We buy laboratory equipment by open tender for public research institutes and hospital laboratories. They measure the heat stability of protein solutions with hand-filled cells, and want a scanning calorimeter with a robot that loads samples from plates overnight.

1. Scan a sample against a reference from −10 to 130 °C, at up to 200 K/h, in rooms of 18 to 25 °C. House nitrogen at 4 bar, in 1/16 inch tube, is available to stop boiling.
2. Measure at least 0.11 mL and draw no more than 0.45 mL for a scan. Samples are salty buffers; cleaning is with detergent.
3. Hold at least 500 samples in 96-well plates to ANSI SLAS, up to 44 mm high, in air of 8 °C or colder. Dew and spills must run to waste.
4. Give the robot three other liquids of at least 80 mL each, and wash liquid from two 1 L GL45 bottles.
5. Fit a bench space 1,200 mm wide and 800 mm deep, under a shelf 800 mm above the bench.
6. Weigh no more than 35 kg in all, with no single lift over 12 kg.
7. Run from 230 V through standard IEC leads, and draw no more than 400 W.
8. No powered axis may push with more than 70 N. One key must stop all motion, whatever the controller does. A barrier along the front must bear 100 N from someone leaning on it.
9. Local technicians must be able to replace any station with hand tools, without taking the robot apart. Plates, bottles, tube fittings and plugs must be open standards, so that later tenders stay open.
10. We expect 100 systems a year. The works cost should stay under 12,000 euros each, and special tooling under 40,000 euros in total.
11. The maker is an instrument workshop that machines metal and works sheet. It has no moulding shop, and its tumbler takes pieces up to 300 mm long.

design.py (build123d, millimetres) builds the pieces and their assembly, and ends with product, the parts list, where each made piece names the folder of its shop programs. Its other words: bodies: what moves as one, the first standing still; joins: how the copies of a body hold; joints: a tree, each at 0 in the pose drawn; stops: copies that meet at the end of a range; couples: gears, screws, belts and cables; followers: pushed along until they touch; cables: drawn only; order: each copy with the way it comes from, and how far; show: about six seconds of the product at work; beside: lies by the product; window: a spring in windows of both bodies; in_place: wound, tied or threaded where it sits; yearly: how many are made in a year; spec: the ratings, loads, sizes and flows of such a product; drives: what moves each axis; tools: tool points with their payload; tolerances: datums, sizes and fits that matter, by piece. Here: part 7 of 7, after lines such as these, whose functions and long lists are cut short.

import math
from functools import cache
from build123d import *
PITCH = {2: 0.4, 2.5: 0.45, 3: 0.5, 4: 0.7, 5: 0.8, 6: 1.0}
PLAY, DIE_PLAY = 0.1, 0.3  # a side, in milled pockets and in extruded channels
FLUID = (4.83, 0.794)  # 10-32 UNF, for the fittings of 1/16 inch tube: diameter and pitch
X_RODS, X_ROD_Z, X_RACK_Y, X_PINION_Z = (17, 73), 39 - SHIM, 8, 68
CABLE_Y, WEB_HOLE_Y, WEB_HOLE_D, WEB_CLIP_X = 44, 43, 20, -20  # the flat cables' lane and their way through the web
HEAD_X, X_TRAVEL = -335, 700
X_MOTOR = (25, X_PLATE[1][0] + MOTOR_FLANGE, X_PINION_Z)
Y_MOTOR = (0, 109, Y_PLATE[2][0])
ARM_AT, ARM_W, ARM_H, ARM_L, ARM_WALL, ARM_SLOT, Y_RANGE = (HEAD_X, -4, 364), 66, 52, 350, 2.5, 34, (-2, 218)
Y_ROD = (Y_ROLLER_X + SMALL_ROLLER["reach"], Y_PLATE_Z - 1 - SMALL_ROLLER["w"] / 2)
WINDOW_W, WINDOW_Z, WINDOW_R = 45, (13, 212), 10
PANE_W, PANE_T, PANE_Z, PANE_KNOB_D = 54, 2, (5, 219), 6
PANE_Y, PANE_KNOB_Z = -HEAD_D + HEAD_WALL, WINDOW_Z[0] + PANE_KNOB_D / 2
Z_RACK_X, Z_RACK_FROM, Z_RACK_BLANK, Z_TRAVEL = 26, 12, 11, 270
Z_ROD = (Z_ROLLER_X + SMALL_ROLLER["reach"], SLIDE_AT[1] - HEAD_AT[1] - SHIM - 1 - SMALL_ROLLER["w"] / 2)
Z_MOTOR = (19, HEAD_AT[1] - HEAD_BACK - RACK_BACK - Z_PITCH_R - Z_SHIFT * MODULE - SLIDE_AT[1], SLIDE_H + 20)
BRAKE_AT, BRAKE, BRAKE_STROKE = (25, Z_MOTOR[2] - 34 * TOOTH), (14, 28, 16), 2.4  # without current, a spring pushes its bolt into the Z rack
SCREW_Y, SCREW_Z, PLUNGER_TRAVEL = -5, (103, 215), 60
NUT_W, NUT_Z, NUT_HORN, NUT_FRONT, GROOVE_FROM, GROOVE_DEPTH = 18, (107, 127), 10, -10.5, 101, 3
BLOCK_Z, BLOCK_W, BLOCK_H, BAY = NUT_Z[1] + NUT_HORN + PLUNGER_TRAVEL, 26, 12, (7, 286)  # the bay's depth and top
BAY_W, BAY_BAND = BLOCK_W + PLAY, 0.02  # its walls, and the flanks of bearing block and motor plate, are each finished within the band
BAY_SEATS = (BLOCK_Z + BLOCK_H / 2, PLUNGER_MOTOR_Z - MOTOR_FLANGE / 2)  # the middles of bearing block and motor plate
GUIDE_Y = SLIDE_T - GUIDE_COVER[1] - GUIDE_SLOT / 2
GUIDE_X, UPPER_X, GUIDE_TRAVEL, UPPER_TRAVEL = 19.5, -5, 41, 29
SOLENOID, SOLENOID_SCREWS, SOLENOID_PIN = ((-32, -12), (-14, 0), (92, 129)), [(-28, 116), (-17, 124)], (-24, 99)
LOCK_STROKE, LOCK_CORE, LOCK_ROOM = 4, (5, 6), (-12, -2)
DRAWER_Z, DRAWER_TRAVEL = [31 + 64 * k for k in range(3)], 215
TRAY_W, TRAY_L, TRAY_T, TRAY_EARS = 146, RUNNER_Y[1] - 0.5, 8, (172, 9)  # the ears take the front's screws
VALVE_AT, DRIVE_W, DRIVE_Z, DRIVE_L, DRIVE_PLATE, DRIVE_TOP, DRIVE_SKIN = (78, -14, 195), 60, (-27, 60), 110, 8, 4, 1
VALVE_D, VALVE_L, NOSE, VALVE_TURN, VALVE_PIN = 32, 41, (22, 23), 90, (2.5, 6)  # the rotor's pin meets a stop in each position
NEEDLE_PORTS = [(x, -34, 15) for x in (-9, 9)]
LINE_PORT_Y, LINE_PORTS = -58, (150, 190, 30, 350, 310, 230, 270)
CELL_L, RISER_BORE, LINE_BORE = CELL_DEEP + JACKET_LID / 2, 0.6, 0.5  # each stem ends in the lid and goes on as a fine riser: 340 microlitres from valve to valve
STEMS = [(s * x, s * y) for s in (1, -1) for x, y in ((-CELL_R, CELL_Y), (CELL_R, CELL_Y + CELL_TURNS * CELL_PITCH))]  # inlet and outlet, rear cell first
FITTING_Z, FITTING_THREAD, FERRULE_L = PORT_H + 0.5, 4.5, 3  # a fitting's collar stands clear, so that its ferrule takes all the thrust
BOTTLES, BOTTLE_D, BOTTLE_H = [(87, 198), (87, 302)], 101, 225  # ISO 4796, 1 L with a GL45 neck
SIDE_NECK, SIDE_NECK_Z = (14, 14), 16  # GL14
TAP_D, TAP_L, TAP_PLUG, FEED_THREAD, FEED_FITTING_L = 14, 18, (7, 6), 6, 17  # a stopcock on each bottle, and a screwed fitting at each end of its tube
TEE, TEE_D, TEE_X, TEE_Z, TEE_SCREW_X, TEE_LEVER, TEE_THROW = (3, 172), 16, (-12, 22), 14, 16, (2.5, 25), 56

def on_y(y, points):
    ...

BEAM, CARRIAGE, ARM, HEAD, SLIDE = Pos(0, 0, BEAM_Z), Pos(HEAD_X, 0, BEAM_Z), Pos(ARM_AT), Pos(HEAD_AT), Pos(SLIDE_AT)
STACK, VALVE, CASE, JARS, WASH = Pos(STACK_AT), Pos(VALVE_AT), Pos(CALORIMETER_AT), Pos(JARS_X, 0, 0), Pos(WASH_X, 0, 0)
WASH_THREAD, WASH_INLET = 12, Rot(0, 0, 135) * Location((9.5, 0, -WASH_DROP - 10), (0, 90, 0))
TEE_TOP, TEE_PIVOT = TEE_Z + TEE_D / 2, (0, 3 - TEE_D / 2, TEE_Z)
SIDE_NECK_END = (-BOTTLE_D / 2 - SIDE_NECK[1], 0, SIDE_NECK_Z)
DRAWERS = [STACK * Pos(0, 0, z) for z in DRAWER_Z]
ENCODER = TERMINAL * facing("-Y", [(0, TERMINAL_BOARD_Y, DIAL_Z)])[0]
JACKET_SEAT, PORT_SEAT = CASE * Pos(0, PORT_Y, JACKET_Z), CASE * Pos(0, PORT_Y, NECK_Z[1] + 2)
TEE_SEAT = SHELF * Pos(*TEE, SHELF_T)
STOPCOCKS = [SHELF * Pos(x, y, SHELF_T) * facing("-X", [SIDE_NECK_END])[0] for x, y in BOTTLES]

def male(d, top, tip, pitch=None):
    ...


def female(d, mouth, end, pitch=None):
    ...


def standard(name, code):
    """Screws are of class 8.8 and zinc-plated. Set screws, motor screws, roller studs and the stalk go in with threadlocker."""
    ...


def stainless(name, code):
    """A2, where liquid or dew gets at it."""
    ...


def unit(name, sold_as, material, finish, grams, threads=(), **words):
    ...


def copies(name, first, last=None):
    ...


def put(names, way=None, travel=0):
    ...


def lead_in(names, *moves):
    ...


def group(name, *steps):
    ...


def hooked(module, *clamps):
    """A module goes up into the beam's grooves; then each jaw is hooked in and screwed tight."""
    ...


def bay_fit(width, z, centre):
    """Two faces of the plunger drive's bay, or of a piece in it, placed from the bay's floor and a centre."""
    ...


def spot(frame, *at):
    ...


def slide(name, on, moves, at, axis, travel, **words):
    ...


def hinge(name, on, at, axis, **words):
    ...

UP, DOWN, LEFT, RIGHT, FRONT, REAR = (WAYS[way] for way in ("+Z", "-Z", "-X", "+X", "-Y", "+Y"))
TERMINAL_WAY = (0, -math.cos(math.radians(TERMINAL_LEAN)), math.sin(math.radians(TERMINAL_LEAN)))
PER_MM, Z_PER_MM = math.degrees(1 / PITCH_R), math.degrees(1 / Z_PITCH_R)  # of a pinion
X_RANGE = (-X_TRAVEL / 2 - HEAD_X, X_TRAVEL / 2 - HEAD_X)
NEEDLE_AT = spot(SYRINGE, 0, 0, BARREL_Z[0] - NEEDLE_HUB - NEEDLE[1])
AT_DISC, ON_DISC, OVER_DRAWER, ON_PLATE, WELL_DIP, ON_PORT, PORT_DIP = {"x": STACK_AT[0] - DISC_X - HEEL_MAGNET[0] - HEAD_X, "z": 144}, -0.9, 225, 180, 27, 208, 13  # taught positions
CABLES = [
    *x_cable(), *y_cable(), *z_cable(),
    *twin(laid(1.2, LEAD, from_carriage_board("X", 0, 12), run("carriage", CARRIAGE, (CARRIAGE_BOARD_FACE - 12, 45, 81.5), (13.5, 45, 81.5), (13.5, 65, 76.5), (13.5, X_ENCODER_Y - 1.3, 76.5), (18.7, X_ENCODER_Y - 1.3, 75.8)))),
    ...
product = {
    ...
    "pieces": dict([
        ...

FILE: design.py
        unit("Cell fitting", "long swivel fitting with ferrule, 2 mm stem to 1/16 inch tube, bore 0.5, PEEK", "PEEK", "black plastic", 1, [male(4, 0, -FITTING_THREAD)]),
        unit("Wash valve", "isolation solenoid valve 2/2, PTFE, 36 V 2.5 W", "PTFE", "#efefea plastic", 12,
             [male(6, 0, WASH_THREAD), female(6, WASH_INLET.position, (WASH_INLET * Pos(0, 0, -FEED_THREAD)).position)]),
        unit("Wash coil", "isolation solenoid valve 2/2, PTFE, 36 V 2.5 W", "steel", "black plastic", 45),
        unit("Hose barb", "hose barb M6 for 6 mm hose, PP", "PP", "#efefea plastic", 0.8, [male(6, 0, WASH_THREAD)]),
        unit("Feed fitting", "flangeless nut M6 with ferrule for 1/8 inch tube, PEEK", "PEEK", "#efefea plastic", 0.7, [male(6, FEED_THREAD + 2, 0)]),
        unit("Cable tie", "cable tie 80 x 2.5", "PA6", "#efefea plastic", 0.2),
        unit("Stopcock", "stopcock, PTFE, screw cap GL14 to a flat-bottomed port M6", "PTFE", "#efefea plastic", 10,
             [female(SIDE_NECK[0], (0, 0, -11), (0, 0, 0), 2.5), female(6, (0, 0, TAP_L), (0, 0, TAP_L - FEED_THREAD))]),
        unit("Stopcock plug", "stopcock, PTFE, screw cap GL14 to a flat-bottomed port M6", "PTFE", "#efefea plastic", 2),
        unit("Gas tee", "toggle shut-off valve for 1/16 inch tube, PTFE, 10 bar", "PTFE", "#efefea plastic", 18,
             [female(FLUID[0], (TEE_X[0], 0, TEE_Z), (TEE_X[0] + 6, 0, TEE_Z), FLUID[1]), female(FLUID[0], (0, 0, TEE_TOP), (0, 0, TEE_TOP - 6), FLUID[1])]),
        unit("Tee lever", "toggle shut-off valve for 1/16 inch tube, PTFE, 10 bar", "stainless steel 316", "stainless steel", 1.2),
        unit("Pin cap", "rubber end cap 8", "rubber", "black rubber", 0.6),
        unit("Jar", "flat solvent reservoir 100 mL, glass", "glass", "clear", 75),
        unit("Jar cap", "snap cap 22 with septum", "HDPE", "#a9c4de plastic", 2),
        unit("Bottle", "laboratory bottle 1 L, GL45, with a side neck GL14 at its foot", "glass", "clear", 480,
             [male(45, BOTTLE_H, BOTTLE_H - 20, 4), {**male(SIDE_NECK[0], 0, 0, 2.5), "from": [SIDE_NECK_END[0] + 12, 0, SIDE_NECK_Z], "to": list(SIDE_NECK_END)}]),
        unit("Bottle cap", "screw cap GL45 with a venting membrane", "PP", "#1f23a8 plastic", 14, [female(45, (0, 0, -22), (0, 0, 0), 4)]),
        unit("Well plate", "96-well plate 0.5 mL, ANSI SLAS", "PP", "#efefea plastic", 60, prop=True),
        standard("Motor screw", "ISO4762 M2.5x8"),
        standard("Pinion screw", "ISO4026 M3x5"),
        standard("Z motor screw", "ISO10642 M2.5x8"),
        standard("Z pinion screw", "ISO4026 M3x4"),
        standard("Hall screw", "ISO4762 M2.5x8"),
        standard("Slide edge screw", "ISO7380 M3x6"),
        standard("Bracket screw", "ISO4762 M4x12"),
        standard("Board screw", "ISO7380 M3x5"),
        standard("Carriage board screw", "ISO7380 M3x10"),
        standard("Roof screw", "ISO10642 M3x6"),
        standard("Floor screw", "ISO10642 M3x6"),
        standard("Panel screw", "ISO7380 M3x5"),
        stainless("Valve motor screw", "ISO4762 M2.5x8"),
        stainless("Coupling screw", "ISO4026 M3x4"),
        stainless("Collar screw", "ISO4762 M3x12"),
        stainless("Valve set screw", "ISO4026 M4x6"),
        standard("Drive top screw", "ISO10642 M3x10"),
        standard("Drive cover screw", "ISO7380 M2.5x5"),
        standard("Drive clamp screw", "ISO4762 M4x18"),
        standard("Jaw screw", "ISO4762 M4x20"),
        stainless("Face screw", "ISO10642 M3x20"),
        stainless("Drawer stop", "ISO4762 M4x12"),
        standard("Disc screw", "ISO10642 M4x20"),
        stainless("Stack back screw", "ISO4762 M3x35"),
        stainless("Inner fan screw", "ISO7380 M3x16"),
        stainless("Sink screw", "ISO4762 M4x35"),
        standard("Fan screw", "ISO7380 M4x8"),
        standard("Cowl screw", "ISO7380 M3x6"),
        standard("Shell screw", "ISO7380 M3x8"),
        standard("Stack floor screw", "ISO10642 M3x8"),
        standard("Hanger screw", "ISO7380 M4x16"),
        standard("Hanger foot screw", "ISO7380 M4x8"),
        standard("Clamp screw", "ISO4762 M4x20"),
        standard("Bar screw", "ISO4762 M4x35"),
        stainless("Cup screw", "ISO10642 M4x16"),
        stainless("Plate screw", "ISO7380 M3x6"),
        stainless("Wash block screw", "ISO4762 M4x25"),
        stainless("Shelf screw", "ISO10642 M4x12"),
        stainless("Tee screw", "ISO4762 M4x22"),
        standard("Beam cap screw", "ISO4762 M3x20"),
        standard("Pad screw", "ISO10642 M4x12"),
        standard("Motor cover screw", "ISO10642 M3x16"),
        standard("Arm screw", "ISO4762 M2.5x8"),
        standard("Arm front screw", "ISO4762 M2.5x10"),
        standard("Rack screw", "ISO10642 M3x10"),
        standard("Stop bar screw", "ISO10642 M3x8"),
        standard("Head screw", "ISO10642 M4x8"),
        standard("Slide stop", "ISO4762 M4x8"),
        standard("Mount screw", "ISO10642 M3x12"),
        standard("Bay screw", "ISO10642 M3x8"),
        standard("Cable guide screw", "ISO4762 M2.5x10"),
        standard("Brake screw", "ISO4762 M2.5x12"),
        standard("Pulley screw", "ISO7380 M3x8"),
        standard("Solenoid screw", "ISO4762 M2.5x20"),
        stainless("Grip screw", "ISO4762 M2x16"),
        standard("Guide cover screw", "ISO10642 M3x8"),
        standard("Head cap screw", "ISO10642 M3x8"),
        standard("Terminal screw", "ISO7380 M3x6"),
        standard("Dial screw", "ISO4026 M3x8"),
        standard("Stalk block screw", "ISO7380 M4x10"),
        standard("Back screw", "ISO4026 M2.5x3"),
        standard("Cheek screw", "ISO10642 M3x8"),
        standard("Stalk screw", "ISO4026 M6x6"),
        standard("Guard screw", "ISO7380 M4x16"),
        standard("Supply screw", "ISO7380 M3x6"),
        standard("Inlet screw", "ISO10642 M3x6"),
        standard("Earth screw", "ISO7380 M4x10"),
        standard("Box screw", "ISO10642 M3x10"),
        stainless("Jacket screw", "ISO4762 M4x20"),
        stainless("Neck screw", "ISO4762 M3x14"),
        standard("Cut-out screw", "ISO7380 M3x6"),
        stainless("Lid screw", "ISO4762 M3x12"),
        stainless("Shield screw", "ISO4762 M3x12"),
        standard("Chassis screw", "ISO7380 M3x8"),
        standard("Cover screw", "ISO7380 M3x6"),
        standard("Long inlet screw", "ISO10642 M3x8"),
        stainless("Port screw", "ISO7380 M3x20"),
    ]),
    "bodies": {
        "frame": ["Beam-1"],
        "carriage": ["X carriage-1", "Flat cable bush-1", "Ribbon clip-2", *copies("Large shim", 1, 4), *copies("Large roller", 1, 2), *copies("Large eccentric roller", 1, 2), *copies("Large roller nut", 1, 2), "X motor-1",
            *copies("Motor screw", 1, 6), *copies("Hall switch", 1, 2), *copies("Hall screw", 1, 2), "Arm bracket-1", *copies("Bracket screw", 1, 4), "Y carriage-1",
            *copies("Bracket pin", 1, 2), *copies("Short eccentric roller", 1, 4), *copies("Small roller nut", 1, 4), "Y motor-1",
            *copies("Pad screw", 1, 4), "Motor cover-1", *copies("Motor cover screw", 1, 2), "Carriage board-1", *copies("Board spacer", 1, 2), *copies("Carriage board screw", 1, 2)],
        "x pinion": ["X motor shaft-1", "Pinion-1", "Pinion screw-1"],
        "valve": ["Valve motor shaft-1", "Coupling-1", *copies("Coupling screw", 1, 2), "Valve rotor-1"],
        "drawer 1": ["Drawer tray-1", "Drawer stop-1", "Catch magnet-1", *copies("Well plate", 1, 2), "Drawer front-1", "Front foam-1", *copies("Drawer disc", 1, 2), *copies("Disc screw", 1, 2)],
        "drawer 2": ["Drawer tray-2", "Drawer stop-2", "Catch magnet-2", *copies("Well plate", 3, 4), "Drawer front-2", "Front foam-2", *copies("Drawer disc", 3, 4), *copies("Disc screw", 3, 4)],
        "drawer 3": ["Drawer tray-3", "Drawer stop-3", "Catch magnet-3", *copies("Well plate", 5, 6), "Drawer front-3", "Front foam-3", *copies("Drawer disc", 5, 6), *copies("Disc screw", 5, 6)],
        "y pinion": ["Y motor shaft-1", "Pinion-2", "Pinion screw-2"],
        "arm": ["Arm-1", *copies("Y rod", 1, 2), "Y rack-1", "Arm cap-1", *copies("Buffer", 3, 6), *copies("Arm screw", 1, 5), "Arm front-1", "Small magnet-2",
            *copies("Head pin", 1, 2), *copies("Arm front screw", 1, 4), "Head-1", *copies("Z rod", 1, 2), "Z rack-1", "Rack screw-1", "Stop bar-1",
            *copies("Stop bar screw", 1, 2), *copies("Head screw", 1, 3), "Head cap-1", "Hall switch-4", "Hall screw-4", *copies("Head cap screw", 1, 2),
            *copies("Narrow clip", 1, 3), "Access plug-1", "Arm board-1", *copies("Standoff", 9, 10), *copies("Board screw", 9, 10), *copies("Roof screw", 1, 2)],
        "slide": ["Slide-1", *copies("Small shim", 1, 4), *copies("Small roller", 1, 2), *copies("Small eccentric roller", 1, 2), *copies("Small roller nut", 5, 6), "Slide stop-1", "Z mount-1",
            *copies("Mount screw", 1, 2), "Small magnet-3", "Z motor-1", *copies("Z motor screw", 1, 3), *copies("Motor screw", 7, 9), "Bearing block-1", *copies("Bearing outer ring", 1, 2),
            "Motor plate-1", "Plunger motor-1", *copies("Bay screw", 1, 4), "Cord pulley-1", "Pulley screw-1", "Lock solenoid-1", *copies("Solenoid screw", 1, 2),
            "Hall switch-3", "Hall screw-3", *copies("Slide edge screw", 1, 2), *copies("Long standoff", 3, 4), "Head board-1", *copies("Board screw", 11, 12), *copies("Holder magnet", 1, 6),
            *copies("Holder pin", 1, 2), "Syringe holder-1", "Syringe barrel-1", "Syringe needle-1", "Syringe screw-1", "Guide cover-1",
            *copies("Guide cover screw", 1, 4), "Flat cable bush-2", "Cable guide-1", *copies("Cable guide screw", 1, 2), "Brake solenoid-1", *copies("Brake screw", 1, 2)],
        "z pinion": ["Z motor shaft-1", "Z pinion-1", "Z pinion screw-1"],
        "z brake": ["Brake bolt-1"],
        "lead screw": [*copies("Bearing inner ring", 1, 2), "Lead screw-1", "Coupling-2", *copies("Coupling screw", 3, 4), "Plunger motor shaft-1"],
        "plunger": ["Plunger nut-1", "Plunger holder-1", *copies("Grip screw", 1, 2), "Syringe plunger-1", "Plunger screw-1"],
        "guide lock": ["Lock pin-1"],
        "upper guide": ["Upper guide-1", "Upper rod-1", "Rod collar-1"],
        "needle guide": ["Guide foot-1", "Guide rod-1", "Sensor rod-1", "Rod magnet-1", "Heel magnet-1", "Cord lug-1"],
        "window": ["Window-1", *copies("Window pad", 1, 2), "Window knob-1"],
        "gas tap": ["Tee lever-1"],
        "stopcock 1": ["Stopcock plug-1"],
        "stopcock 2": ["Stopcock plug-2"],
        "dial": ["Dial shaft-1", "Dial-1", "Dial screw-1", "Enter button-1"],
    },
    "joins": [
        ["Web bush-1", "Beam-1", "press"], ["Blanking plug-1", "Beam-1", "press"], ["X rod-1", "Beam-1", "glue"], ["X rod-2", "Beam-1", "glue"],
        ["Ribbon clip-2", "X carriage-1", "glue"], ["Large cord grip-1", "Drive back-1", "snap"], ["Clamp-1", "Beam-1", "clamp"], ["Clamp jaw-1", "Beam-1", "clamp"],
        ["Catch magnet-1", "Drawer tray-1", "glue"], ["Well plate-1", "Drawer tray-1", "rests"], ["Well plate-2", "Drawer tray-1", "rests"],
        ["Catch magnet-2", "Drawer tray-2", "glue"], ["Well plate-3", "Drawer tray-2", "rests"], ["Well plate-4", "Drawer tray-2", "rests"],
        ["Catch magnet-3", "Drawer tray-3", "glue"], ["Well plate-5", "Drawer tray-3", "rests"], ["Well plate-6", "Drawer tray-3", "rests"],
        ["Catch magnet-4", "Cold plate-1", "glue"], ["Catch magnet-5", "Cold plate-1", "glue"], ["Catch magnet-6", "Cold plate-1", "glue"],
        ["Probe-1", "Probe clip-1", "clamp"], ["Cooler foam-1", "Back foam-1", "glue"], ["Floor foam-1", "Stack floor-1", "glue"], ["Side foam-1", "Stack side-1", "glue"],
        ["Side foam-2", "Stack side-2", "glue"], ["Clamp-2", "Beam-1", "clamp"], ["Clamp jaw-2", "Beam-1", "clamp"], ["Clamp-3", "Beam-1", "clamp"],
        ["Clamp jaw-3", "Beam-1", "clamp"], ["Clamp-4", "Beam-1", "clamp"], ["Clamp jaw-4", "Beam-1", "clamp"], ["Clamp-5", "Beam-1", "clamp"],
        ["Clamp jaw-5", "Beam-1", "clamp"], ["Probe clip-1", "Runner wall-1", "glue"], ["Back foam-1", "Cold plate-1", "glue"], ["Plate bush-1", "Cold plate-1", "press"],
        ["Pin cap-1", "Shelf pin-1", "press"], ["Pin cap-2", "Shelf pin-2", "press"], ["Pin cap-3", "Shelf pin-3", "press"], ["Pin cap-4", "Shelf pin-4", "press"],
        ["Pin cap-5", "Shelf pin-5", "press"], ["Pin cap-6", "Shelf pin-6", "press"], ["Foot pad-1", "Foot-1", "glue"], ["Foot pad-2", "Foot-1", "glue"],
        ["Foot pad-3", "Foot-1", "glue"], ["Foot pad-4", "Foot-1", "glue"], *[[f"Foot pad-{k}", "Foot-2", "glue"] for k in range(5, 9)], ["Buffer-1", "Left cap-1", "glue"], ["Small magnet-1", "Left cap-1", "glue"],
        ["Buffer-2", "Right cap-1", "glue"], ["Flat cable bush-1", "Y carriage-1", "press"], ["Y rod-1", "Arm-1", "glue"], ["Y rod-2", "Arm-1", "glue"],
        ["Buffer-3", "Arm cap-1", "glue"], ["Buffer-4", "Arm front-1", "glue"], ["Small magnet-2", "Arm front-1", "glue"], ["Head pin-1", "Arm front-1", "press"],
        ["Head pin-2", "Arm front-1", "press"], ["Z rod-1", "Head-1", "glue"], ["Z rod-2", "Head-1", "glue"], ["Buffer-5", "Stop bar-1", "glue"],
        ["Small magnet-3", "Z mount-1", "glue"], ["Bearing outer ring-1", "Bearing block-1", "press"], ["Bearing outer ring-2", "Bearing block-1", "press"],
        ["Bearing inner ring-1", "Lead screw-1", "press"], ["Bearing inner ring-2", "Lead screw-1", "press"], ["Holder magnet-1", "Slide-1", "glue"],
        ["Holder magnet-2", "Slide-1", "glue"], ["Holder magnet-3", "Slide-1", "glue"], ["Holder pin-1", "Syringe holder-1", "press"], ["Holder pin-2", "Syringe holder-1", "press"],
        ["Holder magnet-4", "Syringe holder-1", "glue"], ["Holder magnet-4", "Holder magnet-1", "magnet"], ["Holder magnet-5", "Syringe holder-1", "glue"],
        ["Holder magnet-5", "Holder magnet-2", "magnet"], ["Holder magnet-6", "Syringe holder-1", "glue"], ["Holder magnet-6", "Holder magnet-3", "magnet"],
        ["Upper rod-1", "Upper guide-1", "glue"], ["Rod collar-1", "Upper rod-1", "glue"], ["Rod magnet-1", "Sensor rod-1", "glue"],
        ["Guide rod-1", "Guide foot-1", "glue"], ["Sensor rod-1", "Guide foot-1", "glue"], ["Heel magnet-1", "Guide foot-1", "glue"],
        ["Cord lug-1", "Guide rod-1", "glue"], ["Window knob-1", "Window-1", "glue"], ["Buffer-6", "Head cap-1", "glue"], ["Display-1", "Terminal board-1", "solder"],
        ["Key-1", "Terminal board-1", "solder"], ["Key-2", "Terminal board-1", "solder"], ["Key-3", "Terminal board-1", "solder"], ["Key-4", "Terminal board-1", "solder"],
        ["Key-5", "Terminal board-1", "solder"], ["Key-6", "Terminal board-1", "solder"], ["Dial encoder-1", "Terminal board-1", "solder"],
        ["Enter button-1", "Dial shaft-1", "glue"], ["Small cord grip-1", "Terminal back-1", "snap"], ["Lamp-1", "Supply front-1", "glue"],
        ["Round plug-1", "Round socket-4", "press"], ["Box foot-1", "Box case-1", "glue"], ["Box foot-2", "Box case-1", "glue"], ["Box foot-3", "Box case-1", "glue"],
        ["Box foot-4", "Box case-1", "glue"], ["Thermostat clip-1", "Thermostat-1", "clamp"], ["Stack plug-1", "Stack socket-1", "press"],
        ["Box foot-5", "Box case-2", "glue"], ["Box foot-5", "Box case-1", "rests"], ["Box foot-6", "Box case-2", "glue"], ["Box foot-6", "Box case-1", "rests"],
        ["Box foot-7", "Box case-2", "glue"], ["Box foot-7", "Box case-1", "rests"], ["Box foot-8", "Box case-2", "glue"], ["Box foot-8", "Box case-1", "rests"],
        ["Clinch nut-1", "Chassis-1", "press"], ["Clinch nut-2", "Chassis-1", "press"], ["Clinch nut-3", "Chassis-1", "press"], ["Clinch nut-4", "Chassis-1", "press"],
        ["Clinch nut-5", "Chassis-1", "press"], ["Clinch nut-6", "Chassis-1", "press"], ["Case foot-1", "Chassis-1", "glue"], ["Case foot-2", "Chassis-1", "glue"],
        ["Case foot-3", "Chassis-1", "glue"], ["Case foot-4", "Chassis-1", "glue"], ["Cell core-1", "Thermopile-1", "glue"], ["Cell heater-1", "Cell core-1", "glue"],
        ["Cell core-2", "Thermopile-1", "glue"], ["Cell heater-2", "Cell core-2", "glue"], ["Lid bush-1", "Jacket lid-1", "press"], ["Lid bush-2", "Jacket lid-1", "press"],
        ["Lid bush-3", "Jacket lid-1", "press"], ["Cell-1", "Jacket lid-1", "glue"], ["Cell-2", "Jacket lid-1", "glue"], ["Probe-2", "Inner shield-1", "glue"],
        ["Jacket sleeve-1", "Jacket-1", "press"], ["Lamp-2", "Case front-1", "glue"], ["Clinch nut-7", "Case back-1", "press"], ["Clinch nut-8", "Case back-1", "press"],
        ["Clinch nut-9", "Case back-1", "press"], ["Clinch nut-10", "Case back-1", "press"], ["Jar ring-1", "Jar-1", "press"], ["Jar cap-1", "Jar-1", "press"],
        ["Jar-1", "Jar cup-1", "rests"], ["Jar ring-2", "Jar-2", "press"], ["Jar cap-2", "Jar-2", "press"], ["Jar-2", "Jar cup-2", "rests"],
        ["Jar ring-3", "Jar-3", "press"], ["Jar cap-3", "Jar-3", "press"], ["Jar-3", "Jar cup-3", "rests"], ["Bottle-1", "Bottle shelf-1", "rests"],
        ["Bottle-2", "Bottle shelf-1", "rests"], ["Plug 9-1", "Socket 9-1", "press"], ["Plug 15-1", "Socket 15-3", "press"], ["Wash plug-1", "Wash socket-1", "press"],
        ["Round plug-2", "Round socket-1", "press"], ["Flat cable bush-2", "Slide-1", "press"], ["Ribbon clip-1", "Beam-1", "glue"], ["Narrow clip-1", "Arm-1", "glue"],
        ["Narrow clip-2", "Head-1", "glue"], ["Narrow clip-3", "Head-1", "glue"], ["Access plug-1", "Head-1", "press"], ["Bracket pin-1", "X carriage-1", "press"],
        ["Bracket pin-2", "X carriage-1", "press"], ["Window pad-1", "Window-1", "glue"], ["Window pad-2", "Window-1", "glue"], ["Drip tray-1", "Floor foam-1", "glue"],
        ["Drain pipe-1", "Drip tray-1", "glue"], ["Plate protector-1", "Cold plate-1", "glue"], ["Sink protector-1", "Stack sink-1", "glue"], ["Lamp resistor-1", "Lamp-1", "solder"],
        ["Cell-1", "Cell core-1", "glue"], ["Cell-2", "Cell core-2", "glue"], ["Cell probe-1", "Cell core-1", "glue"], ["Neck pin-1", "Cell neck-1", "press"],
        ["Neck pin-2", "Cell neck-1", "press"], ["Cell probe-2", "Cell core-2", "glue"], ["Lid bush-4", "Jacket lid-1", "press"], ["Lid bush-5", "Jacket lid-1", "press"],
        ["Cell riser-1", "Cell-1", "weld"], ["Cell riser-2", "Cell-1", "weld"], ["Cell riser-3", "Cell-2", "weld"], ["Cell riser-4", "Cell-2", "weld"],
        ["Front foam-1", "Drawer front-1", "press"], ["Front foam-2", "Drawer front-2", "press"], ["Front foam-3", "Drawer front-3", "press"],
        ["Hanger nut-1", "Stack side-1", "press"], ["Hanger nut-2", "Stack side-1", "press"], ["Hanger nut-3", "Stack side-2", "press"], ["Hanger nut-4", "Stack side-2", "press"],
        ["Jacket heater-1", "Jacket-1", "glue"], ["Jacket heater-2", "Jacket-1", "glue"],
    ],

    "joints": [
        slide("x", "frame", "carriage", spot(CARRIAGE, 0, CABLE_Y, X_ROD_Z), RIGHT, X_RANGE, after={"z": Z_TRAVEL}),
        slide("y", "carriage", "arm", spot(ARM, 0, 66, Y_ROD[1]), FRONT, Y_RANGE, after={"z": Z_TRAVEL}),
        slide("z", "arm", "slide", spot(HEAD, 0, Z_ROD[1], 60), UP, (0, Z_TRAVEL)),
        slide("plunger", "slide", "plunger", spot(SLIDE, 0, SCREW_Y, sum(NUT_Z) / 2), UP, (0, PLUNGER_TRAVEL)),
        slide("needle guide", "slide", "needle guide", spot(SLIDE, 0, GUIDE_Y, 30), UP, (0, GUIDE_TRAVEL), holds_by="load"),
        slide("upper guide", "slide", "upper guide", spot(SLIDE, UPPER_X, GUIDE_Y, 30), UP, (0, UPPER_TRAVEL), holds_by="load"),
        slide("guide lock", "slide", "guide lock", spot(SLIDE, *on_y(LOCK_ROOM[1], [SOLENOID_PIN])[0]), REAR, (0, LOCK_STROKE)),
        slide("z brake", "slide", "z brake", spot(SLIDE, *on_y(-5, [BRAKE_AT])[0]), REAR, (0, BRAKE_STROKE)),
        slide("window", "arm", "window", spot(HEAD, 0, PANE_Y, sum(PANE_Z) / 2), UP, (0, WINDOW_Z[1] - WINDOW_Z[0] - PANE_KNOB_D), holds_by=["Window pad-1", "Head-1"]),
        *[slide(f"drawer {k + 1}", "frame", f"drawer {k + 1}", spot(at, 0, TRAY_L / 2, 0), FRONT, (0, DRAWER_TRAVEL), after={"z": Z_TRAVEL}) for k, at in enumerate(DRAWERS[::-1])],
        hinge("x pinion", "carriage", spot(CARRIAGE, *X_MOTOR), REAR),
        hinge("y pinion", "carriage", spot(CARRIAGE, *Y_MOTOR), UP),
        hinge("z pinion", "slide", spot(SLIDE, *Z_MOTOR), RIGHT),
        hinge("lead screw", "slide", spot(SLIDE, 0, SCREW_Y, BLOCK_Z), UP),
        hinge("valve", "frame", spot(VALVE, 0, 0, 0), REAR, range=[0, VALVE_TURN]),
        hinge("dial", "frame", spot(ENCODER, 0, 0, 0), TERMINAL_WAY),
        hinge("gas tap", "frame", spot(TEE_SEAT, *TEE_PIVOT), LEFT, range=[0, TEE_THROW], holds_by=["Tee lever-1", "Gas tee-1"]),
        *[hinge(f"stopcock {k}", "frame", spot(at, 0, 0, TAP_PLUG[1]), UP) for k, at in enumerate(STOPCOCKS, 1)],
    ],
    "stops": [
        {"joint": "x", "at": X_RANGE[0], "between": ["X carriage-1", "Buffer-1"]},
        {"joint": "x", "at": X_RANGE[1], "between": ["X carriage-1", "Buffer-2"]},
        {"joint": "y", "at": Y_RANGE[0], "between": ["Y carriage-1", "Buffer-4"]},
        {"joint": "y", "at": Y_RANGE[1], "between": ["Y carriage-1", "Buffer-3"]},
        {"joint": "z", "at": 0, "between": ["Slide stop-1", "Buffer-5"]},
        {"joint": "z", "at": Z_TRAVEL, "between": ["Z mount-1", "Buffer-6"]},
        {"joint": "plunger", "at": 0, "between": ["Syringe plunger-1", "Syringe barrel-1"]},
        {"joint": "plunger", "at": PLUNGER_TRAVEL, "between": ["Plunger nut-1", "Bearing block-1"]},
        *[{"joint": "needle guide", "at": at, "between": ["Cord lug-1", "Slide-1"]} for at in (0, GUIDE_TRAVEL)],
        *[{"joint": "guide lock", "at": at, "between": ["Lock pin-1", "Lock solenoid-1"]} for at in (0, LOCK_STROKE)],
        *[{"joint": "z brake", "at": at, "between": ["Brake bolt-1", "Brake solenoid-1"]} for at in (0, BRAKE_STROKE)],
        *[{"joint": "valve", "at": at, "between": ["Valve rotor-1", "Valve body-1"]} for at in (0, VALVE_TURN)],
        *[{"joint": "gas tap", "at": at, "between": ["Tee lever-1", "Gas tee-1"]} for at in (0, TEE_THROW)],
        *[{"joint": f"drawer {k}", "at": 0, "between": [f"Drawer front-{k}", "Stack face-1"]} for k in (1, 2, 3)],
        *[{"joint": f"drawer {k}", "at": DRAWER_TRAVEL, "between": [f"Drawer stop-{k}", "Stack frame-1"]} for k in (1, 2, 3)],
    ],
    "couples": [
        {"follows": "x pinion", "drive": "x", "ratio": PER_MM, "between": ["Pinion-1", "X rack-1"]},
        {"follows": "y pinion", "drive": "y", "ratio": -PER_MM, "between": ["Pinion-2", "Y rack-1"]},
        {"follows": "z pinion", "drive": "z", "ratio": -Z_PER_MM, "between": ["Z pinion-1", "Z rack-1"]},
        {"follows": "lead screw", "drive": "plunger", "ratio": -360 / PITCH[6], "between": ["Lead screw-1", "Plunger nut-1"]},
    ],
    "followers": [{"joint": "upper guide", "between": ["Upper guide-1", "Guide foot-1"], "toward": -1}],
    # Forces: the gearhead's torque over the pinion's radius of 10, or of 7 for Z; the lead screw passes a quarter of its motor's work.
    # The plunger's 50 N are 12 bar in the syringe. Plunger and valve find their zero by running gently onto a stop.
    # Without current the Z brake's bolt drops into the next gap of the rack, within 3.2 of travel, and holds the slide's 10 N.
    "drives": [
        {"joint": "x", "by": ["X motor-1", "X motor shaft-1"], "rated": 28, "peak": 55, "speed": 400},
        {"joint": "y", "by": ["Y motor-1", "Y motor shaft-1"], "rated": 28, "peak": 55, "speed": 300},
        {"joint": "z", "by": ["Z motor-1", "Z motor shaft-1"], "rated": 24, "peak": 40, "speed": 150, "brake": True},
        {"joint": "plunger", "by": ["Plunger motor-1", "Plunger motor shaft-1"], "rated": 40, "peak": 50, "speed": 25},
        {"joint": "valve", "by": ["Valve motor-1", "Valve motor shaft-1"], "rated": 0.7, "peak": 1.1, "speed": 600},
        {"joint": "guide lock", "by": ["Lock solenoid-1", "Lock pin-1"], "rated": 1.5, "peak": 3, "speed": 100},
        {"joint": "z brake", "by": ["Brake solenoid-1", "Brake bolt-1"], "rated": 5, "peak": 6, "speed": 100},
    ],
    "tools": [{"on": "Syringe needle-1", "at": NEEDLE_AT, "payload_kg": 0.2}],
    "cables": CABLES,
    "tolerances": {"Slide": bay_fit(BAY_W, BAY_SEATS[0], [NUT_W / 2 + PLAY / 2, GROOVE_DEPTH / 2, NUT_Z[1]]),
                   "Bearing block": bay_fit(BLOCK_W, BAY_SEATS[0], [0, SCREW_Y, BAY_SEATS[0]]),
                   "Motor plate": bay_fit(BLOCK_W, BAY_SEATS[1], [0, SCREW_Y, BAY_SEATS[1]])},
    # In service each main board is unplugged through the rear mouth and slides out at its end of the beam, the head board comes out through the window,
    # and the slide lifts out under the head's cap. Each flat cable is changed by itself; its bare ends pass the bushes.
    # A module is lifted into the beam's grooves and drawn forward onto its fixed hook; it comes off the same way, with its jaw slack.
    "order": [
        put(["Beam-1"]), lead_in(["Web bush-1"], (0, 0, -8), (0, 60, 0)), put(["Blanking plug-1"], DOWN, 6), put(copies("X rod", 1, 2), RIGHT, 810),
        put(["X rack-1"], RIGHT, 810), lead_in(["Ribbon clip-1"], (0, 0, 30), (0, 50, 0)),
        group("X carriage",
              put(["X carriage-1"]), put(["Ribbon clip-2"], UP, 6), put(copies("Large shim", 1, 4), DOWN, 4), put(copies("Large roller", 1, 2), DOWN, 12),
              put(copies("Large eccentric roller", 1, 2), DOWN, 18), put(copies("Large roller nut", 1, 2), UP, 10), put(["X motor-1", "X motor shaft-1"], REAR, 25),
              put(copies("Motor screw", 1, 3), FRONT, 14), put(["Pinion-1"], FRONT, 18), put(["Pinion screw-1"], RIGHT, 8), put(["Hall switch-1"], REAR, 10),
              put(["Hall screw-1"], REAR, 12), put(copies("Bracket pin", 1, 2), DOWN, 14), put(["Arm bracket-1"], UP, 40), put(copies("Bracket screw", 1, 4), DOWN, 18),
              put(copies("Board spacer", 1, 2), LEFT, 6), put(["Carriage board-1"], LEFT, 8), put(copies("Carriage board screw", 1, 2), LEFT, 14)),
        put(["@X carriage"], LEFT, 130),
        group("motor board",
              put(["Motor board-1"]), put(copies("Standoff", 1, 4), DOWN, 10), put(copies("Board screw", 1, 4), UP, 10)),
        put(["@motor board"], LEFT, 380),
        group("processor board",
              put(["Processor board-1"]), put(copies("Standoff", 5, 8), DOWN, 10), put(copies("Board screw", 5, 8), UP, 10)),
        put(["@processor board"], RIGHT, 380), put(copies("Floor screw", 1, 8), DOWN, 10),
        group("rear panel",
              put(["Rear panel-1"]), put(copies("Socket 9", 1, 3), REAR, 14), put(copies("Jack screw", 1, 6), REAR, 10), put(copies("Small nut", 1, 6), FRONT, 10),
              put(copies("Socket 15", 1, 4), REAR, 14), put(copies("Jack screw", 7, 14), REAR, 10), put(copies("Small nut", 7, 14), FRONT, 10),
              put(["Network socket-1", "Wash socket-1", "Round socket-1"], REAR, 14), put(["Fuse holder-1"], REAR, 16), put(copies("Panel nut", 1, 4), FRONT, 14)),
        put(["@rear panel"], REAR, 20), put(copies("Panel screw", 1, 10), REAR, 10),
        group("valve drive",
              put(["Drive front-1"]), put(["Valve motor-1", "Valve motor shaft-1"], REAR, 25), put(copies("Valve motor screw", 1, 3), FRONT, 14),
              put(["Coupling-1"], FRONT, 18), put(["Coupling screw-1"], UP, 6), put(["Valve collar-1"], FRONT, 25), put(copies("Collar screw", 1, 2), FRONT, 16),
              put(["Valve body-1", "Valve rotor-1"], FRONT, 22), put(["Coupling screw-2"], UP, 16), put(["Valve set screw-1"], UP, 10),
              put(copies("Needle port", 1, 2), UP, 12),
              *[put([name], (math.cos(math.radians(a)), 0, math.sin(math.radians(a))), 10) for name, a in zip(copies("Tan fitting", 1, 2) + copies("Short fitting", 1, 5), LINE_PORTS)],
              put(["Drive top-1"], UP, 10),
              put(["Drive back-1"], REAR, 12), put(["Large cord grip-1"], REAR, 14), put(copies("Drive top screw", 1, 4), UP, 14), put(["Drive floor-1"], DOWN, 6),
              put(copies("Drive cover screw", 1, 4), DOWN, 9), put(["Drive side-1"], LEFT, 6), put(["Drive side-2"], RIGHT, 6),
              put(copies("Drive cover screw", 5, 8), LEFT, 9), put(copies("Drive cover screw", 9, 12), RIGHT, 9), put(["Clamp-1"], UP, 30),
              put(copies("Drive clamp screw", 1, 2), UP, 24)),
        *hooked("valve drive", 1),
        group("stack",
              put(["Stack frame-1"]), put(["Stack face-1"], FRONT, 10), put(["Runner wall-1"], REAR, 20), put(["Runner wall-2"], REAR, 20),
              put(copies("Face screw", 1, 4), FRONT, 24), put(["Probe clip-1"], LEFT, 10), put(["Probe-1"], REAR, 20),
              *[step for k in (3, 2, 1) for step in (
                  group(f"drawer {k}",
                        put([f"Drawer tray-{k}"]), put([f"Catch magnet-{k}"], REAR, 6),
                        group(f"drawer front {k}",
                              put([f"Drawer front-{k}"]), put([f"Front foam-{k}"], REAR, 8)),
                        put([f"@drawer front {k}"], FRONT, 12), put(copies("Drawer disc", 2 * k - 1, 2 * k), FRONT, 6), put(copies("Disc screw", 2 * k - 1, 2 * k), FRONT, 24),
                        put(copies("Well plate", 2 * k - 1, 2 * k), UP, 10)),
                  put([f"@drawer {k}"], FRONT, 320), put([f"Drawer stop-{k}"], UP, 16))],
              group("cold plate",
                    put(["Cold plate-1"]), put(copies("Catch magnet", 4, 6), FRONT, 6), put(copies("Fan standoff", 1, 6), FRONT, 10), put(copies("Inner fan", 1, 3), FRONT, 12),
                    put(copies("Inner fan screw", 1, 6), FRONT, 20), put(["Plate bush-1"], REAR, 9), put(["Back foam-1"], REAR, 12)),
              put(["@cold plate"], REAR, 40), put(copies("Back spacer", 1, 4), REAR, 14), put(["Stack back-1"], REAR, 14), put(copies("Stack back screw", 1, 4), REAR, 40),
              put(["Cooler foam-1"], REAR, 14), put(["Cold block-1"], REAR, 24), put(["Peltier element-1"], REAR, 8), put(["Plate protector-1"], REAR, 24),
              group("sink",
                    put(["Stack sink-1"]), put(["Sink protector-1"], FRONT, 6)),
              put(["@sink"], REAR, 10),
              put(copies("Lock washer", 1, 2), REAR, 26), put(copies("Sink screw", 1, 2), REAR, 62),
              group("cowl",
                    put(["Fan cowl-1"]), put(["Fan-1"], FRONT, 60), put(copies("Fan screw", 1, 4), REAR, 12)),
              put(["@cowl"], REAR, 40), put(copies("Cowl screw", 1, 2), LEFT, 10), put(copies("Cowl screw", 3, 4), RIGHT, 10),
              group("floor",
                    put(["Stack floor-1"]), put(["Floor foam-1"], UP, 14), put(["Drip tray-1"], UP, 8)),
              put(["@floor"], DOWN, 26), put(copies("Stack floor screw", 1, 4), DOWN, 12), put(["Drain pipe-1"], REAR, 18), put(["Lid foam-1"], UP, 14), put(["Stack lid-1"], UP, 14),
              group("left side",
                    put(["Stack side-1"]), put(copies("Hanger nut", 1, 2), RIGHT, 5), put(["Side foam-1"], RIGHT, 8)),
              put(["@left side"], LEFT, 20),
              group("right side",
                    put(["Stack side-2"]), put(copies("Hanger nut", 3, 4), LEFT, 5), put(["Side foam-2"], LEFT, 8)),
              put(["@right side"], RIGHT, 20), put(copies("Shell screw", 1, 7), LEFT, 12), put(copies("Shell screw", 8, 14), RIGHT, 12),
              put(["Stack hanger-1"], RIGHT, 8), put(["Stack hanger-2"], LEFT, 8), put(copies("Hanger foot screw", 1, 2), LEFT, 12),
              put(copies("Hanger foot screw", 3, 4), RIGHT, 12), put(["Clamp-2"], UP, 30),
              put(["Clamp-3"], UP, 30), put(copies("Hanger screw", 1, 2), LEFT, 20),
              put(copies("Hanger screw", 3, 4), RIGHT, 20)),
        *hooked("stack", 2, 3),
        group("jar hanger",
              put(["Jar post-1"]), put(["Clamp-4"], UP, 30), put(copies("Clamp screw", 1, 2), UP, 28),
              put(["Post block-1"], DOWN, 10), put(["Jar bar-1"], DOWN, 10), put(copies("Bar screw", 1, 2), DOWN, 40), put(copies("Jar cup", 1, 3), UP, 10),
              put(copies("Cup screw", 1, 3), UP, 34)),
        *hooked("jar hanger", 4),
        group("wash hanger",
              put(["Wash post-1"]), put(["Clamp-5"], UP, 30), put(copies("Clamp screw", 3, 4), UP, 28),
              put(["Post block-2"], DOWN, 10), put(["Wash bar-1"], DOWN, 10), put(copies("Bar screw", 3, 4), DOWN, 40),
              group("wash block",
                    put(["Wash block-1"]), put(["Hose barb-1"], DOWN, 16), put(copies("Long standoff", 1, 2), DOWN, 10), put(["Valve plate-1"], DOWN, 8),
                    put(copies("Plate screw", 1, 2), DOWN, 10), put(["Wash valve-1", "Wash coil-1"], DOWN, 40), put(["Wash valve-2", "Wash coil-2"], DOWN, 40),
                    put(copies("Feed fitting", 1, 2), WASH_INLET.z_axis.direction, 10)),
              put(["@wash block"], DOWN, 16), put(["Wash block screw-1"], DOWN, 30), put(["Wash lid-1"], UP, 8), put(copies("Wash screw", 1, 2), UP, 28),
              put(["Bottle shelf-1"], UP, 8), put(copies("Shelf screw", 1, 2), UP, 16),
              put(copies("Shelf pin", 1, 6), UP, 10), put(copies("Pin cap", 1, 6), UP, 18), put(["Gas tee-1", "Tee lever-1"], UP, 8), put(["Tee screw-1"], UP, 26),
              put(["Black fitting-1"], LEFT, 10), put(["Tan fitting-3"], UP, 10)),
        *hooked("wash hanger", 5), put(copies("Slot nut", 1, 2), LEFT, 40), put(copies("Tie rod", 1, 2), DOWN, 12), put(["Leg-1"], DOWN, 280),
        put(["Foot-1"], DOWN, 14), put(copies("Tie nut", 1, 2), DOWN, 10), put(copies("Foot pad", 1, 4), DOWN, 6), put(copies("Slot nut", 3, 4), RIGHT, 40),
        put(copies("Tie rod", 3, 4), DOWN, 12), put(["Leg-2"], DOWN, 280), put(["Foot-2"], DOWN, 14), put(copies("Tie nut", 3, 4), DOWN, 10),
        put(copies("Foot pad", 5, 8), DOWN, 6),
        group("left cap",
              put(["Left cap-1"]), put(["Buffer-1"], RIGHT, 6), put(["Small magnet-1"], RIGHT, 6)),
        put(["@left cap"], LEFT, 12), put(copies("Beam cap screw", 1, 5), LEFT, 28),
        group("right cap",
              put(["Right cap-1"]), put(["Buffer-2"], LEFT, 6)),
        put(["@right cap"], RIGHT, 12), put(copies("Beam cap screw", 6, 9), RIGHT, 28),
        group("Y carriage",
              put(["Y carriage-1"]), put(["Flat cable bush-1"], UP, 10),
              put(copies("Short eccentric roller", 1, 4), DOWN, 14), put(copies("Small roller nut", 1, 4), UP, 12), put(["Y motor-1", "Y motor shaft-1"], DOWN, 25),
              put(copies("Motor screw", 4, 6), UP, 14), put(["Pinion-2"], UP, 18), put(["Pinion screw-2"], LEFT, 8), put(["Hall switch-2"], UP, 10),
              put(["Hall screw-2"], UP, 12)),
        put(["@Y carriage"], UP, 75), put(copies("Pad screw", 1, 4), UP, 16), put(["Motor cover-1"], REAR, 45), put(copies("Motor cover screw", 1, 2), RIGHT, 20),
        group("arm",
              put(["Arm-1"]), put(copies("Y rod", 1, 2), REAR, 350), put(["Y rack-1"], REAR, 350), put(["Narrow clip-1"], REAR, 170),
              group("arm board",
                    put(["Arm board-1"]), put(copies("Standoff", 9, 10), UP, 10), put(copies("Board screw", 9, 10), DOWN, 10)),
              put(["@arm board"], FRONT, 55), put(copies("Roof screw", 1, 2), UP, 10)),
        put(["@arm"], REAR, 130),
        group("arm cap",
              put(["Arm cap-1"]), put(["Buffer-3"], FRONT, 6)),
        put(["@arm cap"], REAR, 10), put(copies("Arm screw", 1, 5), REAR, 14),
        group("arm front",
              put(["Arm front-1"]), put(["Buffer-4"], REAR, 6), put(["Small magnet-2"], REAR, 6), put(copies("Head pin", 1, 2), FRONT, 14)),
        put(["@arm front"], FRONT, 14), put(copies("Arm front screw", 1, 4), FRONT, 16),
        group("head",
              put(["Head-1"]), put(copies("Z rod", 1, 2), UP, 435), put(["Z rack-1"], UP, 425), put(["Rack screw-1"], REAR, 14),
              put(copies("Narrow clip", 2, 3), UP, 200),
              group("stop bar",
                    put(["Stop bar-1"]), put(["Buffer-5"], UP, 6)),
              put(["@stop bar"], DOWN, 16), put(copies("Stop bar screw", 1, 2), REAR, 12)),
        put(["@head"], FRONT, 14), put(copies("Head screw", 1, 3), FRONT, 70),
        group("slide",
              put(["Slide-1"]), put(["Flat cable bush-2"], FRONT, 10), put(copies("Small shim", 1, 4), FRONT, 4), put(copies("Small roller", 1, 2), FRONT, 10),
              put(copies("Small eccentric roller", 1, 2), FRONT, 14), put(copies("Small roller nut", 5, 6), REAR, 8), put(["Slide stop-1"], REAR, 12), put(["Z mount-1"], UP, 10), put(copies("Mount screw", 1, 2), UP, 16),
              put(["Small magnet-3"], LEFT, 6), put(["Z motor-1", "Z motor shaft-1"], LEFT, 25), put(copies("Z motor screw", 1, 3), RIGHT, 14), put(["Z pinion-1"], RIGHT, 18),
              put(["Z pinion screw-1"], REAR, 8),
              group("plunger drive",
                    put(["Bearing block-1"]),
                    # The lower bearing is pressed onto the screw by its inner ring, and into the block by its flange.
                    # A flat sleeve then presses both rings of the upper one at once, while the anvil backs the block and the screw's end.
                    group("screw with bearing",
                          put(["Lead screw-1"]), put(["Bearing inner ring-1", "Bearing outer ring-1"], UP, 22)),
                    put(["@screw with bearing"], DOWN, 24), put(["Bearing inner ring-2", "Bearing outer ring-2"], UP, 14),
                    put(["Coupling-2"], UP, 10), put(["Coupling screw-3"], LEFT, 6),
                    group("plunger motor",
                          put(["Motor plate-1"]), put(["Plunger motor-1", "Plunger motor shaft-1"], UP, 25), put(copies("Motor screw", 7, 9), DOWN, 14)),
                    put(["@plunger motor"], UP, 14), put(["Coupling screw-4"], LEFT, 6), put(["Plunger nut-1"], DOWN, 40)),
              put(["@plunger drive"], FRONT, 14), put(copies("Bay screw", 1, 4), REAR, 12), put(["Cable guide-1"], REAR, 10), put(copies("Cable guide screw", 1, 2), REAR, 16),
              put(["Brake solenoid-1", "Brake bolt-1"], FRONT, 14), put(copies("Brake screw", 1, 2), REAR, 18), put(["Cord pulley-1"], LEFT, 8), put(["Pulley screw-1"], LEFT, 12),
              put(["Lock solenoid-1", "Lock pin-1"], FRONT, 8), put(copies("Solenoid screw", 1, 2), FRONT, 24), put(["Hall switch-3"], FRONT, 8),
              put(["Hall screw-3"], FRONT, 12), put(copies("Slide edge screw", 1, 2), RIGHT, 10), put(copies("Long standoff", 3, 4), FRONT, 10), put(["Head board-1"], FRONT, 8),
              put(copies("Board screw", 11, 12), FRONT, 10), put(copies("Holder magnet", 1, 3), FRONT, 6),
              put(["Plunger holder-1"], FRONT, 10), put(copies("Grip screw", 1, 2), FRONT, 22),
              group("syringe holder",
                    put(["Syringe holder-1"]), put(copies("Holder magnet", 4, 6), REAR, 6), put(copies("Holder pin", 1, 2), REAR, 8)),
              put(["@syringe holder"], FRONT, 12), put(["Syringe barrel-1", "Syringe needle-1", "Syringe plunger-1"], FRONT, 25), put(["Syringe screw-1"], FRONT, 26),
              put(["Plunger screw-1"], UP, 28), put(["Guide cover-1"], REAR, 8), put(copies("Guide cover screw", 1, 4), REAR, 12),
              group("upper guide",
                    put(["Upper guide-1"]), put(["Upper rod-1"], UP, 12)),
              put(["@upper guide"], DOWN, 110), lead_in(["Rod collar-1"], (0, 0, 8), (0, 15, 0)),
              group("needle guide",
                    put(["Guide foot-1"]), put(["Guide rod-1"], UP, 14), put(["Sensor rod-1"], UP, 14), put(["Rod magnet-1"], UP, 6), put(["Heel magnet-1"], REAR, 6)),
              put(["@needle guide"], DOWN, 185), lead_in(["Cord lug-1"], (0, 0, 14), (0, 15, 0))),
        put(["@slide"], UP, 700), put(["Access plug-1"], REAR, 6),
        group("window",
              put(["Window-1"]), put(copies("Window pad", 1, 2), REAR, 4)),
        put(["@window"], UP, 430), put(["Window knob-1"], FRONT, 10),
        group("head cap",
              put(["Head cap-1"]), put(["Buffer-6"], DOWN, 6), put(["Hall switch-4"], DOWN, 8), put(["Hall screw-4"], DOWN, 12)),
        put(["@head cap"], UP, 14), put(copies("Head cap screw", 1, 2), REAR, 12), put(["Stalk-1"], LEFT, 14),
        group("terminal",
              put(["Terminal body-1"]),
              group("terminal board",
                    put(["Terminal board-1"]), put(["Display-1"], TERMINAL_WAY, 12), put(copies("Key", 1, 6), TERMINAL_WAY, 12),
                    put(["Dial encoder-1", "Dial shaft-1"], TERMINAL_WAY, 12)),
              put(["@terminal board"], tuple(-v for v in TERMINAL_WAY), 45), put(copies("Terminal screw", 1, 4), tuple(-v for v in TERMINAL_WAY), 22),
              put(["Dial-1"], TERMINAL_WAY, 14), put(["Dial screw-1"], RIGHT, 22), put(["Enter button-1"], TERMINAL_WAY, 8),
              group("terminal back",
                    put(["Terminal back-1"]), put(["Stalk block-1"], tuple(-v for v in TERMINAL_WAY), 8), put(copies("Stalk block screw", 1, 2), TERMINAL_WAY, 14)),
              put(["@terminal back"], RIGHT, 105), put(["Small cord grip-1"], tuple(-v for v in TERMINAL_WAY), 8),
              put(["Back screw-1"], (0, -TERMINAL_WAY[2], TERMINAL_WAY[1]), 6), put(["Terminal cheek-1"], RIGHT, 8), put(["Terminal cheek-2"], LEFT, 8),
              put(copies("Cheek screw", 1, 2), LEFT, 12), put(copies("Cheek screw", 3, 4), RIGHT, 12)),
        put(["@terminal"], LEFT, 50), put(["Stalk screw-1"], tuple(-v for v in TERMINAL_WAY), 10), put(["Guard-1"], FRONT, 120),
        put(copies("Guard washer", 1, 2), LEFT, 5), put(copies("Guard washer", 3, 4), RIGHT, 5), put(copies("Guard screw", 1, 2), LEFT, 20),
        put(copies("Guard screw", 3, 4), RIGHT, 20),
        group("supply box",
              put(["Box case-1"]), put(["Robot supply-1"], REAR, 150), put(copies("Supply screw", 1, 2), DOWN, 10),
              group("supply front",
                    put(["Supply front-1"]), put(copies("Round socket", 2, 3), FRONT, 14), put(copies("Panel nut", 5, 6), REAR, 12), put(["Lamp-1"], REAR, 10),
                    put(["Lamp resistor-1"], REAR, 6)),
              put(["@supply front"], FRONT, 75),
              group("supply back",
                    put(["Box back-1"]), put(["Mains inlet-1"], REAR, 28), put(copies("Inlet screw", 1, 2), REAR, 10), put(["Earth screw-1"], REAR, 14),
                    put(["Earth washer-1"], FRONT, 12), put(["Earth tag-1"], FRONT, 12), put(["Lock washer-3"], FRONT, 10), put(["Earth nut-1"], FRONT, 10), put(["Round socket-4"], REAR, 14),
                    put(["Panel nut-7"], FRONT, 12), put(["Round plug-1"], REAR, 12)),
              put(["@supply back"], REAR, 28), put(copies("Box screw", 1, 4), FRONT, 14), put(copies("Box screw", 5, 8), REAR, 14), put(copies("Box foot", 1, 4), DOWN, 6)),
        put(["@supply box"], FRONT, 270),
        group("thermostat box",
              put(["Box case-2"]), put(["Cooler supply-1"], REAR, 150), put(copies("Supply screw", 3, 4), DOWN, 10),
              group("thermostat front",
                    put(["Thermostat front-1"]), put(["Thermostat-1", *copies("Thermostat key", 1, 4)], FRONT, 70), put(["Thermostat clip-1"], REAR, 70)),
              put(["@thermostat front"], FRONT, 75),
              group("thermostat back",
                    put(["Box back-2"]), put(["Mains inlet-2"], REAR, 28), put(copies("Inlet screw", 3, 4), REAR, 10), put(["Earth screw-2"], REAR, 14),
                    put(["Earth washer-2"], FRONT, 12), put(["Earth tag-2"], FRONT, 12), put(["Lock washer-4"], FRONT, 10), put(["Earth nut-2"], FRONT, 10), put(["Stack socket-1"], REAR, 14),
                    put(["Panel nut-8"], FRONT, 12), put(["Stack plug-1"], REAR, 12)),
              put(["@thermostat back"], REAR, 28), put(copies("Box screw", 9, 12), FRONT, 14), put(copies("Box screw", 13, 16), REAR, 14),
              put(copies("Box foot", 5, 8), DOWN, 6)),
        put(["@thermostat box"], FRONT, 270),
        group("calorimeter",
              put(["Chassis-1"]), put(copies("Clinch nut", 1, 3), RIGHT, 5), put(copies("Clinch nut", 4, 6), LEFT, 5), put(copies("Case foot", 1, 4), DOWN, 6),
              group("cell block",
                    put(["Jacket-1"]), put(["Peltier element-2"], DOWN, 8), put(["Heat sink-1"], DOWN, 10), put(copies("Lock washer", 5, 6), DOWN, 26),
                    put(copies("Jacket screw", 1, 2), DOWN, 46), put(copies("Jacket heater", 1, 2), UP, 65),
                    group("cells",
                          put(["Thermopile-1"]), put(["Cell core-1"], REAR, 6),
                          group("rear cell",
                                put(["Cell-1"]), put(copies("Cell riser", 1, 2), UP, 6)),
                          put(["@rear cell"], REAR, 10), put(["Cell heater-1"], REAR, 6), put(["Cell probe-1"], REAR, 6), put(["Cell core-2"], FRONT, 6),
                          group("front cell",
                                put(["Cell-2"]), put(copies("Cell riser", 3, 4), UP, 6)),
                          put(["@front cell"], FRONT, 10), put(["Cell heater-2"], FRONT, 6), put(["Cell probe-2"], FRONT, 6),
                          group("neck",
                                put(["Cell neck-1"]), put(["Neck pin-1"], DOWN, 8), put(["Neck pin-2"], UP, 8), put(["Jacket lid-1"], DOWN, 8), put(["Neck screw-1"], DOWN, 18),
                                put(copies("Lid bush", 1, 5), UP, 9), put(["Thermal cut-out-1"], UP, 8), put(copies("Cut-out screw", 1, 2), UP, 10)),
                          put(["@neck"], UP, 58),
                          group("shield",
                                put(["Inner shield-1"]), put(["Probe-2"], UP, 20)),
                          put(["@shield"], DOWN, 46), put(copies("Shield screw", 1, 2), UP, 16)),
                    put(["@cells"], UP, 58), put(copies("Lid screw", 1, 2), UP, 16), put(["Jacket sleeve-1"], UP, 120)),
              put(["@cell block"], UP, 25), put(copies("Chassis screw", 1, 4), DOWN, 12), put(["Calorimeter supply-1"], UP, 25), put(copies("Supply screw", 5, 6), DOWN, 10),
              group("amplifier",
                    put(["Amplifier board-1"]), put(copies("Standoff", 11, 14), DOWN, 10), put(copies("Board screw", 13, 16), UP, 10)),
              put(["@amplifier"], UP, 25), put(copies("Board screw", 17, 20), DOWN, 10),
              group("case front",
                    put(["Case front-1"]), put(["Lamp-2"], REAR, 20)),
              put(["@case front"], FRONT, 25), put(copies("Front screw", 1, 2), DOWN, 14), put(["Case cover-1"], UP, 160), put(copies("Toothed washer", 1, 3), LEFT, 5),
              put(copies("Toothed washer", 4, 6), RIGHT, 5), put(copies("Cover screw", 1, 3), LEFT, 10), put(copies("Cover screw", 4, 6), RIGHT, 10),
              group("case back",
                    put(["Case back-1"]), put(copies("Clinch nut", 7, 8), RIGHT, 5), put(copies("Clinch nut", 9, 10), LEFT, 5), put(["Fan-2"], FRONT, 30),
                    put(copies("Fan screw", 5, 8), REAR, 12), put(["Mains inlet-3"], REAR, 28), put(copies("Long inlet screw", 1, 2), REAR, 10),
                    put(copies("Small nut", 15, 16), FRONT, 26), put(["Earth screw-3"], REAR, 14), put(["Earth washer-3"], FRONT, 12), put(["Earth tag-3"], FRONT, 12), put(["Lock washer-7"], FRONT, 10),
                    put(["Earth nut-3"], FRONT, 10), put(["Socket 9-4"], REAR, 14), put(copies("Jack screw", 15, 16), REAR, 10),
                    put(copies("Small nut", 17, 18), FRONT, 10)),
              put(["@case back"], REAR, 35), put(copies("Toothed washer", 7, 8), LEFT, 5), put(copies("Toothed washer", 9, 10), RIGHT, 5),
              put(copies("Cover screw", 7, 8), LEFT, 10), put(copies("Cover screw", 9, 10), RIGHT, 10), put(["Tray gasket-1"], UP, 6),
              put(["Port tray-1"], UP, 16), put(["Port-1"], UP, 10), put(["Port screw-1"], UP, 24), put(copies("Cell fitting", 1, 4), UP, 9)),
        put(["@calorimeter"], FRONT, 500),
        group("jar 1",
              put(["Jar-1"]), put(["Jar ring-1"], UP, 35), put(["Jar cap-1"], UP, 12)),
        put(["@jar 1"], UP, 22),
        group("jar 2",
              put(["Jar-2"]), put(["Jar ring-2"], UP, 35), put(["Jar cap-2"], UP, 12)),
        put(["@jar 2"], UP, 22),
        group("jar 3",
              put(["Jar-3"]), put(["Jar ring-3"], UP, 35), put(["Jar cap-3"], UP, 12)),
        put(["@jar 3"], UP, 22),
        *[step for k in (1, 2) for step in (
            group(f"bottle {k}",
                  put([f"Bottle-{k}"]), put([f"Stopcock-{k}", f"Stopcock plug-{k}"], LEFT, 15), put([f"Feed fitting-{k + 2}"], LEFT, 10)),
            put([f"@bottle {k}"], UP, 70))],
        put(copies("Bottle cap", 1, 2), UP, 26), put(["Plug 9-1"], REAR, 10), put(["Plug 15-1"], REAR, 10),
        put(["Wash plug-1", "Round plug-2"], REAR, 12), {"put": copies("Cable tie", 1, 2), "in_place": "tied"},
    ],
    "show": [
        {"move": AT_DISC, "seconds": 1},
        {"move": {"y": ON_DISC}, "seconds": 0.1},
        {"move": {"y": ON_DISC + DRAWER_TRAVEL, "drawer 1": DRAWER_TRAVEL}, "seconds": 0.75},
        {"move": {"z": OVER_DRAWER}, "seconds": 0.55},
        {"move": {"x": 95.5, "y": 126.5}, "seconds": 0.3},
        {"move": {"z": ON_PLATE}, "seconds": 0.3},
        {"move": {"z": ON_PLATE - WELL_DIP, "needle guide": WELL_DIP}, "seconds": 0.2},
        {"move": {"plunger": 9.5}, "seconds": 0.4},
        {"move": {"z": ON_PLATE, "needle guide": 0}, "seconds": 0.2},
        {"move": {"z": OVER_DRAWER}, "seconds": 0.3},
        {"move": {"x": AT_DISC["x"], "y": ON_DISC + DRAWER_TRAVEL}, "seconds": 0.3},
        {"move": AT_DISC, "seconds": 0.55},
        {"move": {"y": ON_DISC, "drawer 1": 0}, "seconds": 0.75},
        {"move": {"y": 6, "z": Z_TRAVEL}, "seconds": 0.85},
        {"move": {"x": VALVE_AT[0] + NEEDLE_PORTS[0][0] - HEAD_X}, "seconds": 1.05},
        {"move": {"z": ON_PORT, "valve": VALVE_TURN}, "seconds": 0.45},
        {"move": {"z": ON_PORT - PORT_DIP, "needle guide": PORT_DIP}, "seconds": 0.1},
        {"move": {"plunger": 0}, "seconds": 0.4},
        {"move": {"z": ON_PORT, "needle guide": 0, "valve": 0}, "seconds": 0.2},
    ],
    "beside": ["Box case-1", "Chassis-1"],
    # The mass is an estimate: robot 11.5 kg, calorimeter 5, stack 4, supplies 3, valve, stations and glassware 3.
    "spec": {"grams": 26500, "volts": 230, "watts": 400, "hot": {"Peltier element-1": 55, **dict.fromkeys(copies("Jacket heater", 1, 2), 150), **dict.fromkeys(["Peltier element-2", *copies("Cell heater", 1, 2)], 130)},
             "flows": [{"of": "water", "bar": 4, "in": spot(PORT_SEAT, *inlet, 2), "out": spot(PORT_SEAT, *outlet, 2), "bore": LINE_BORE} for inlet, outlet in zip(STEMS[::2], STEMS[1::2])]},
}
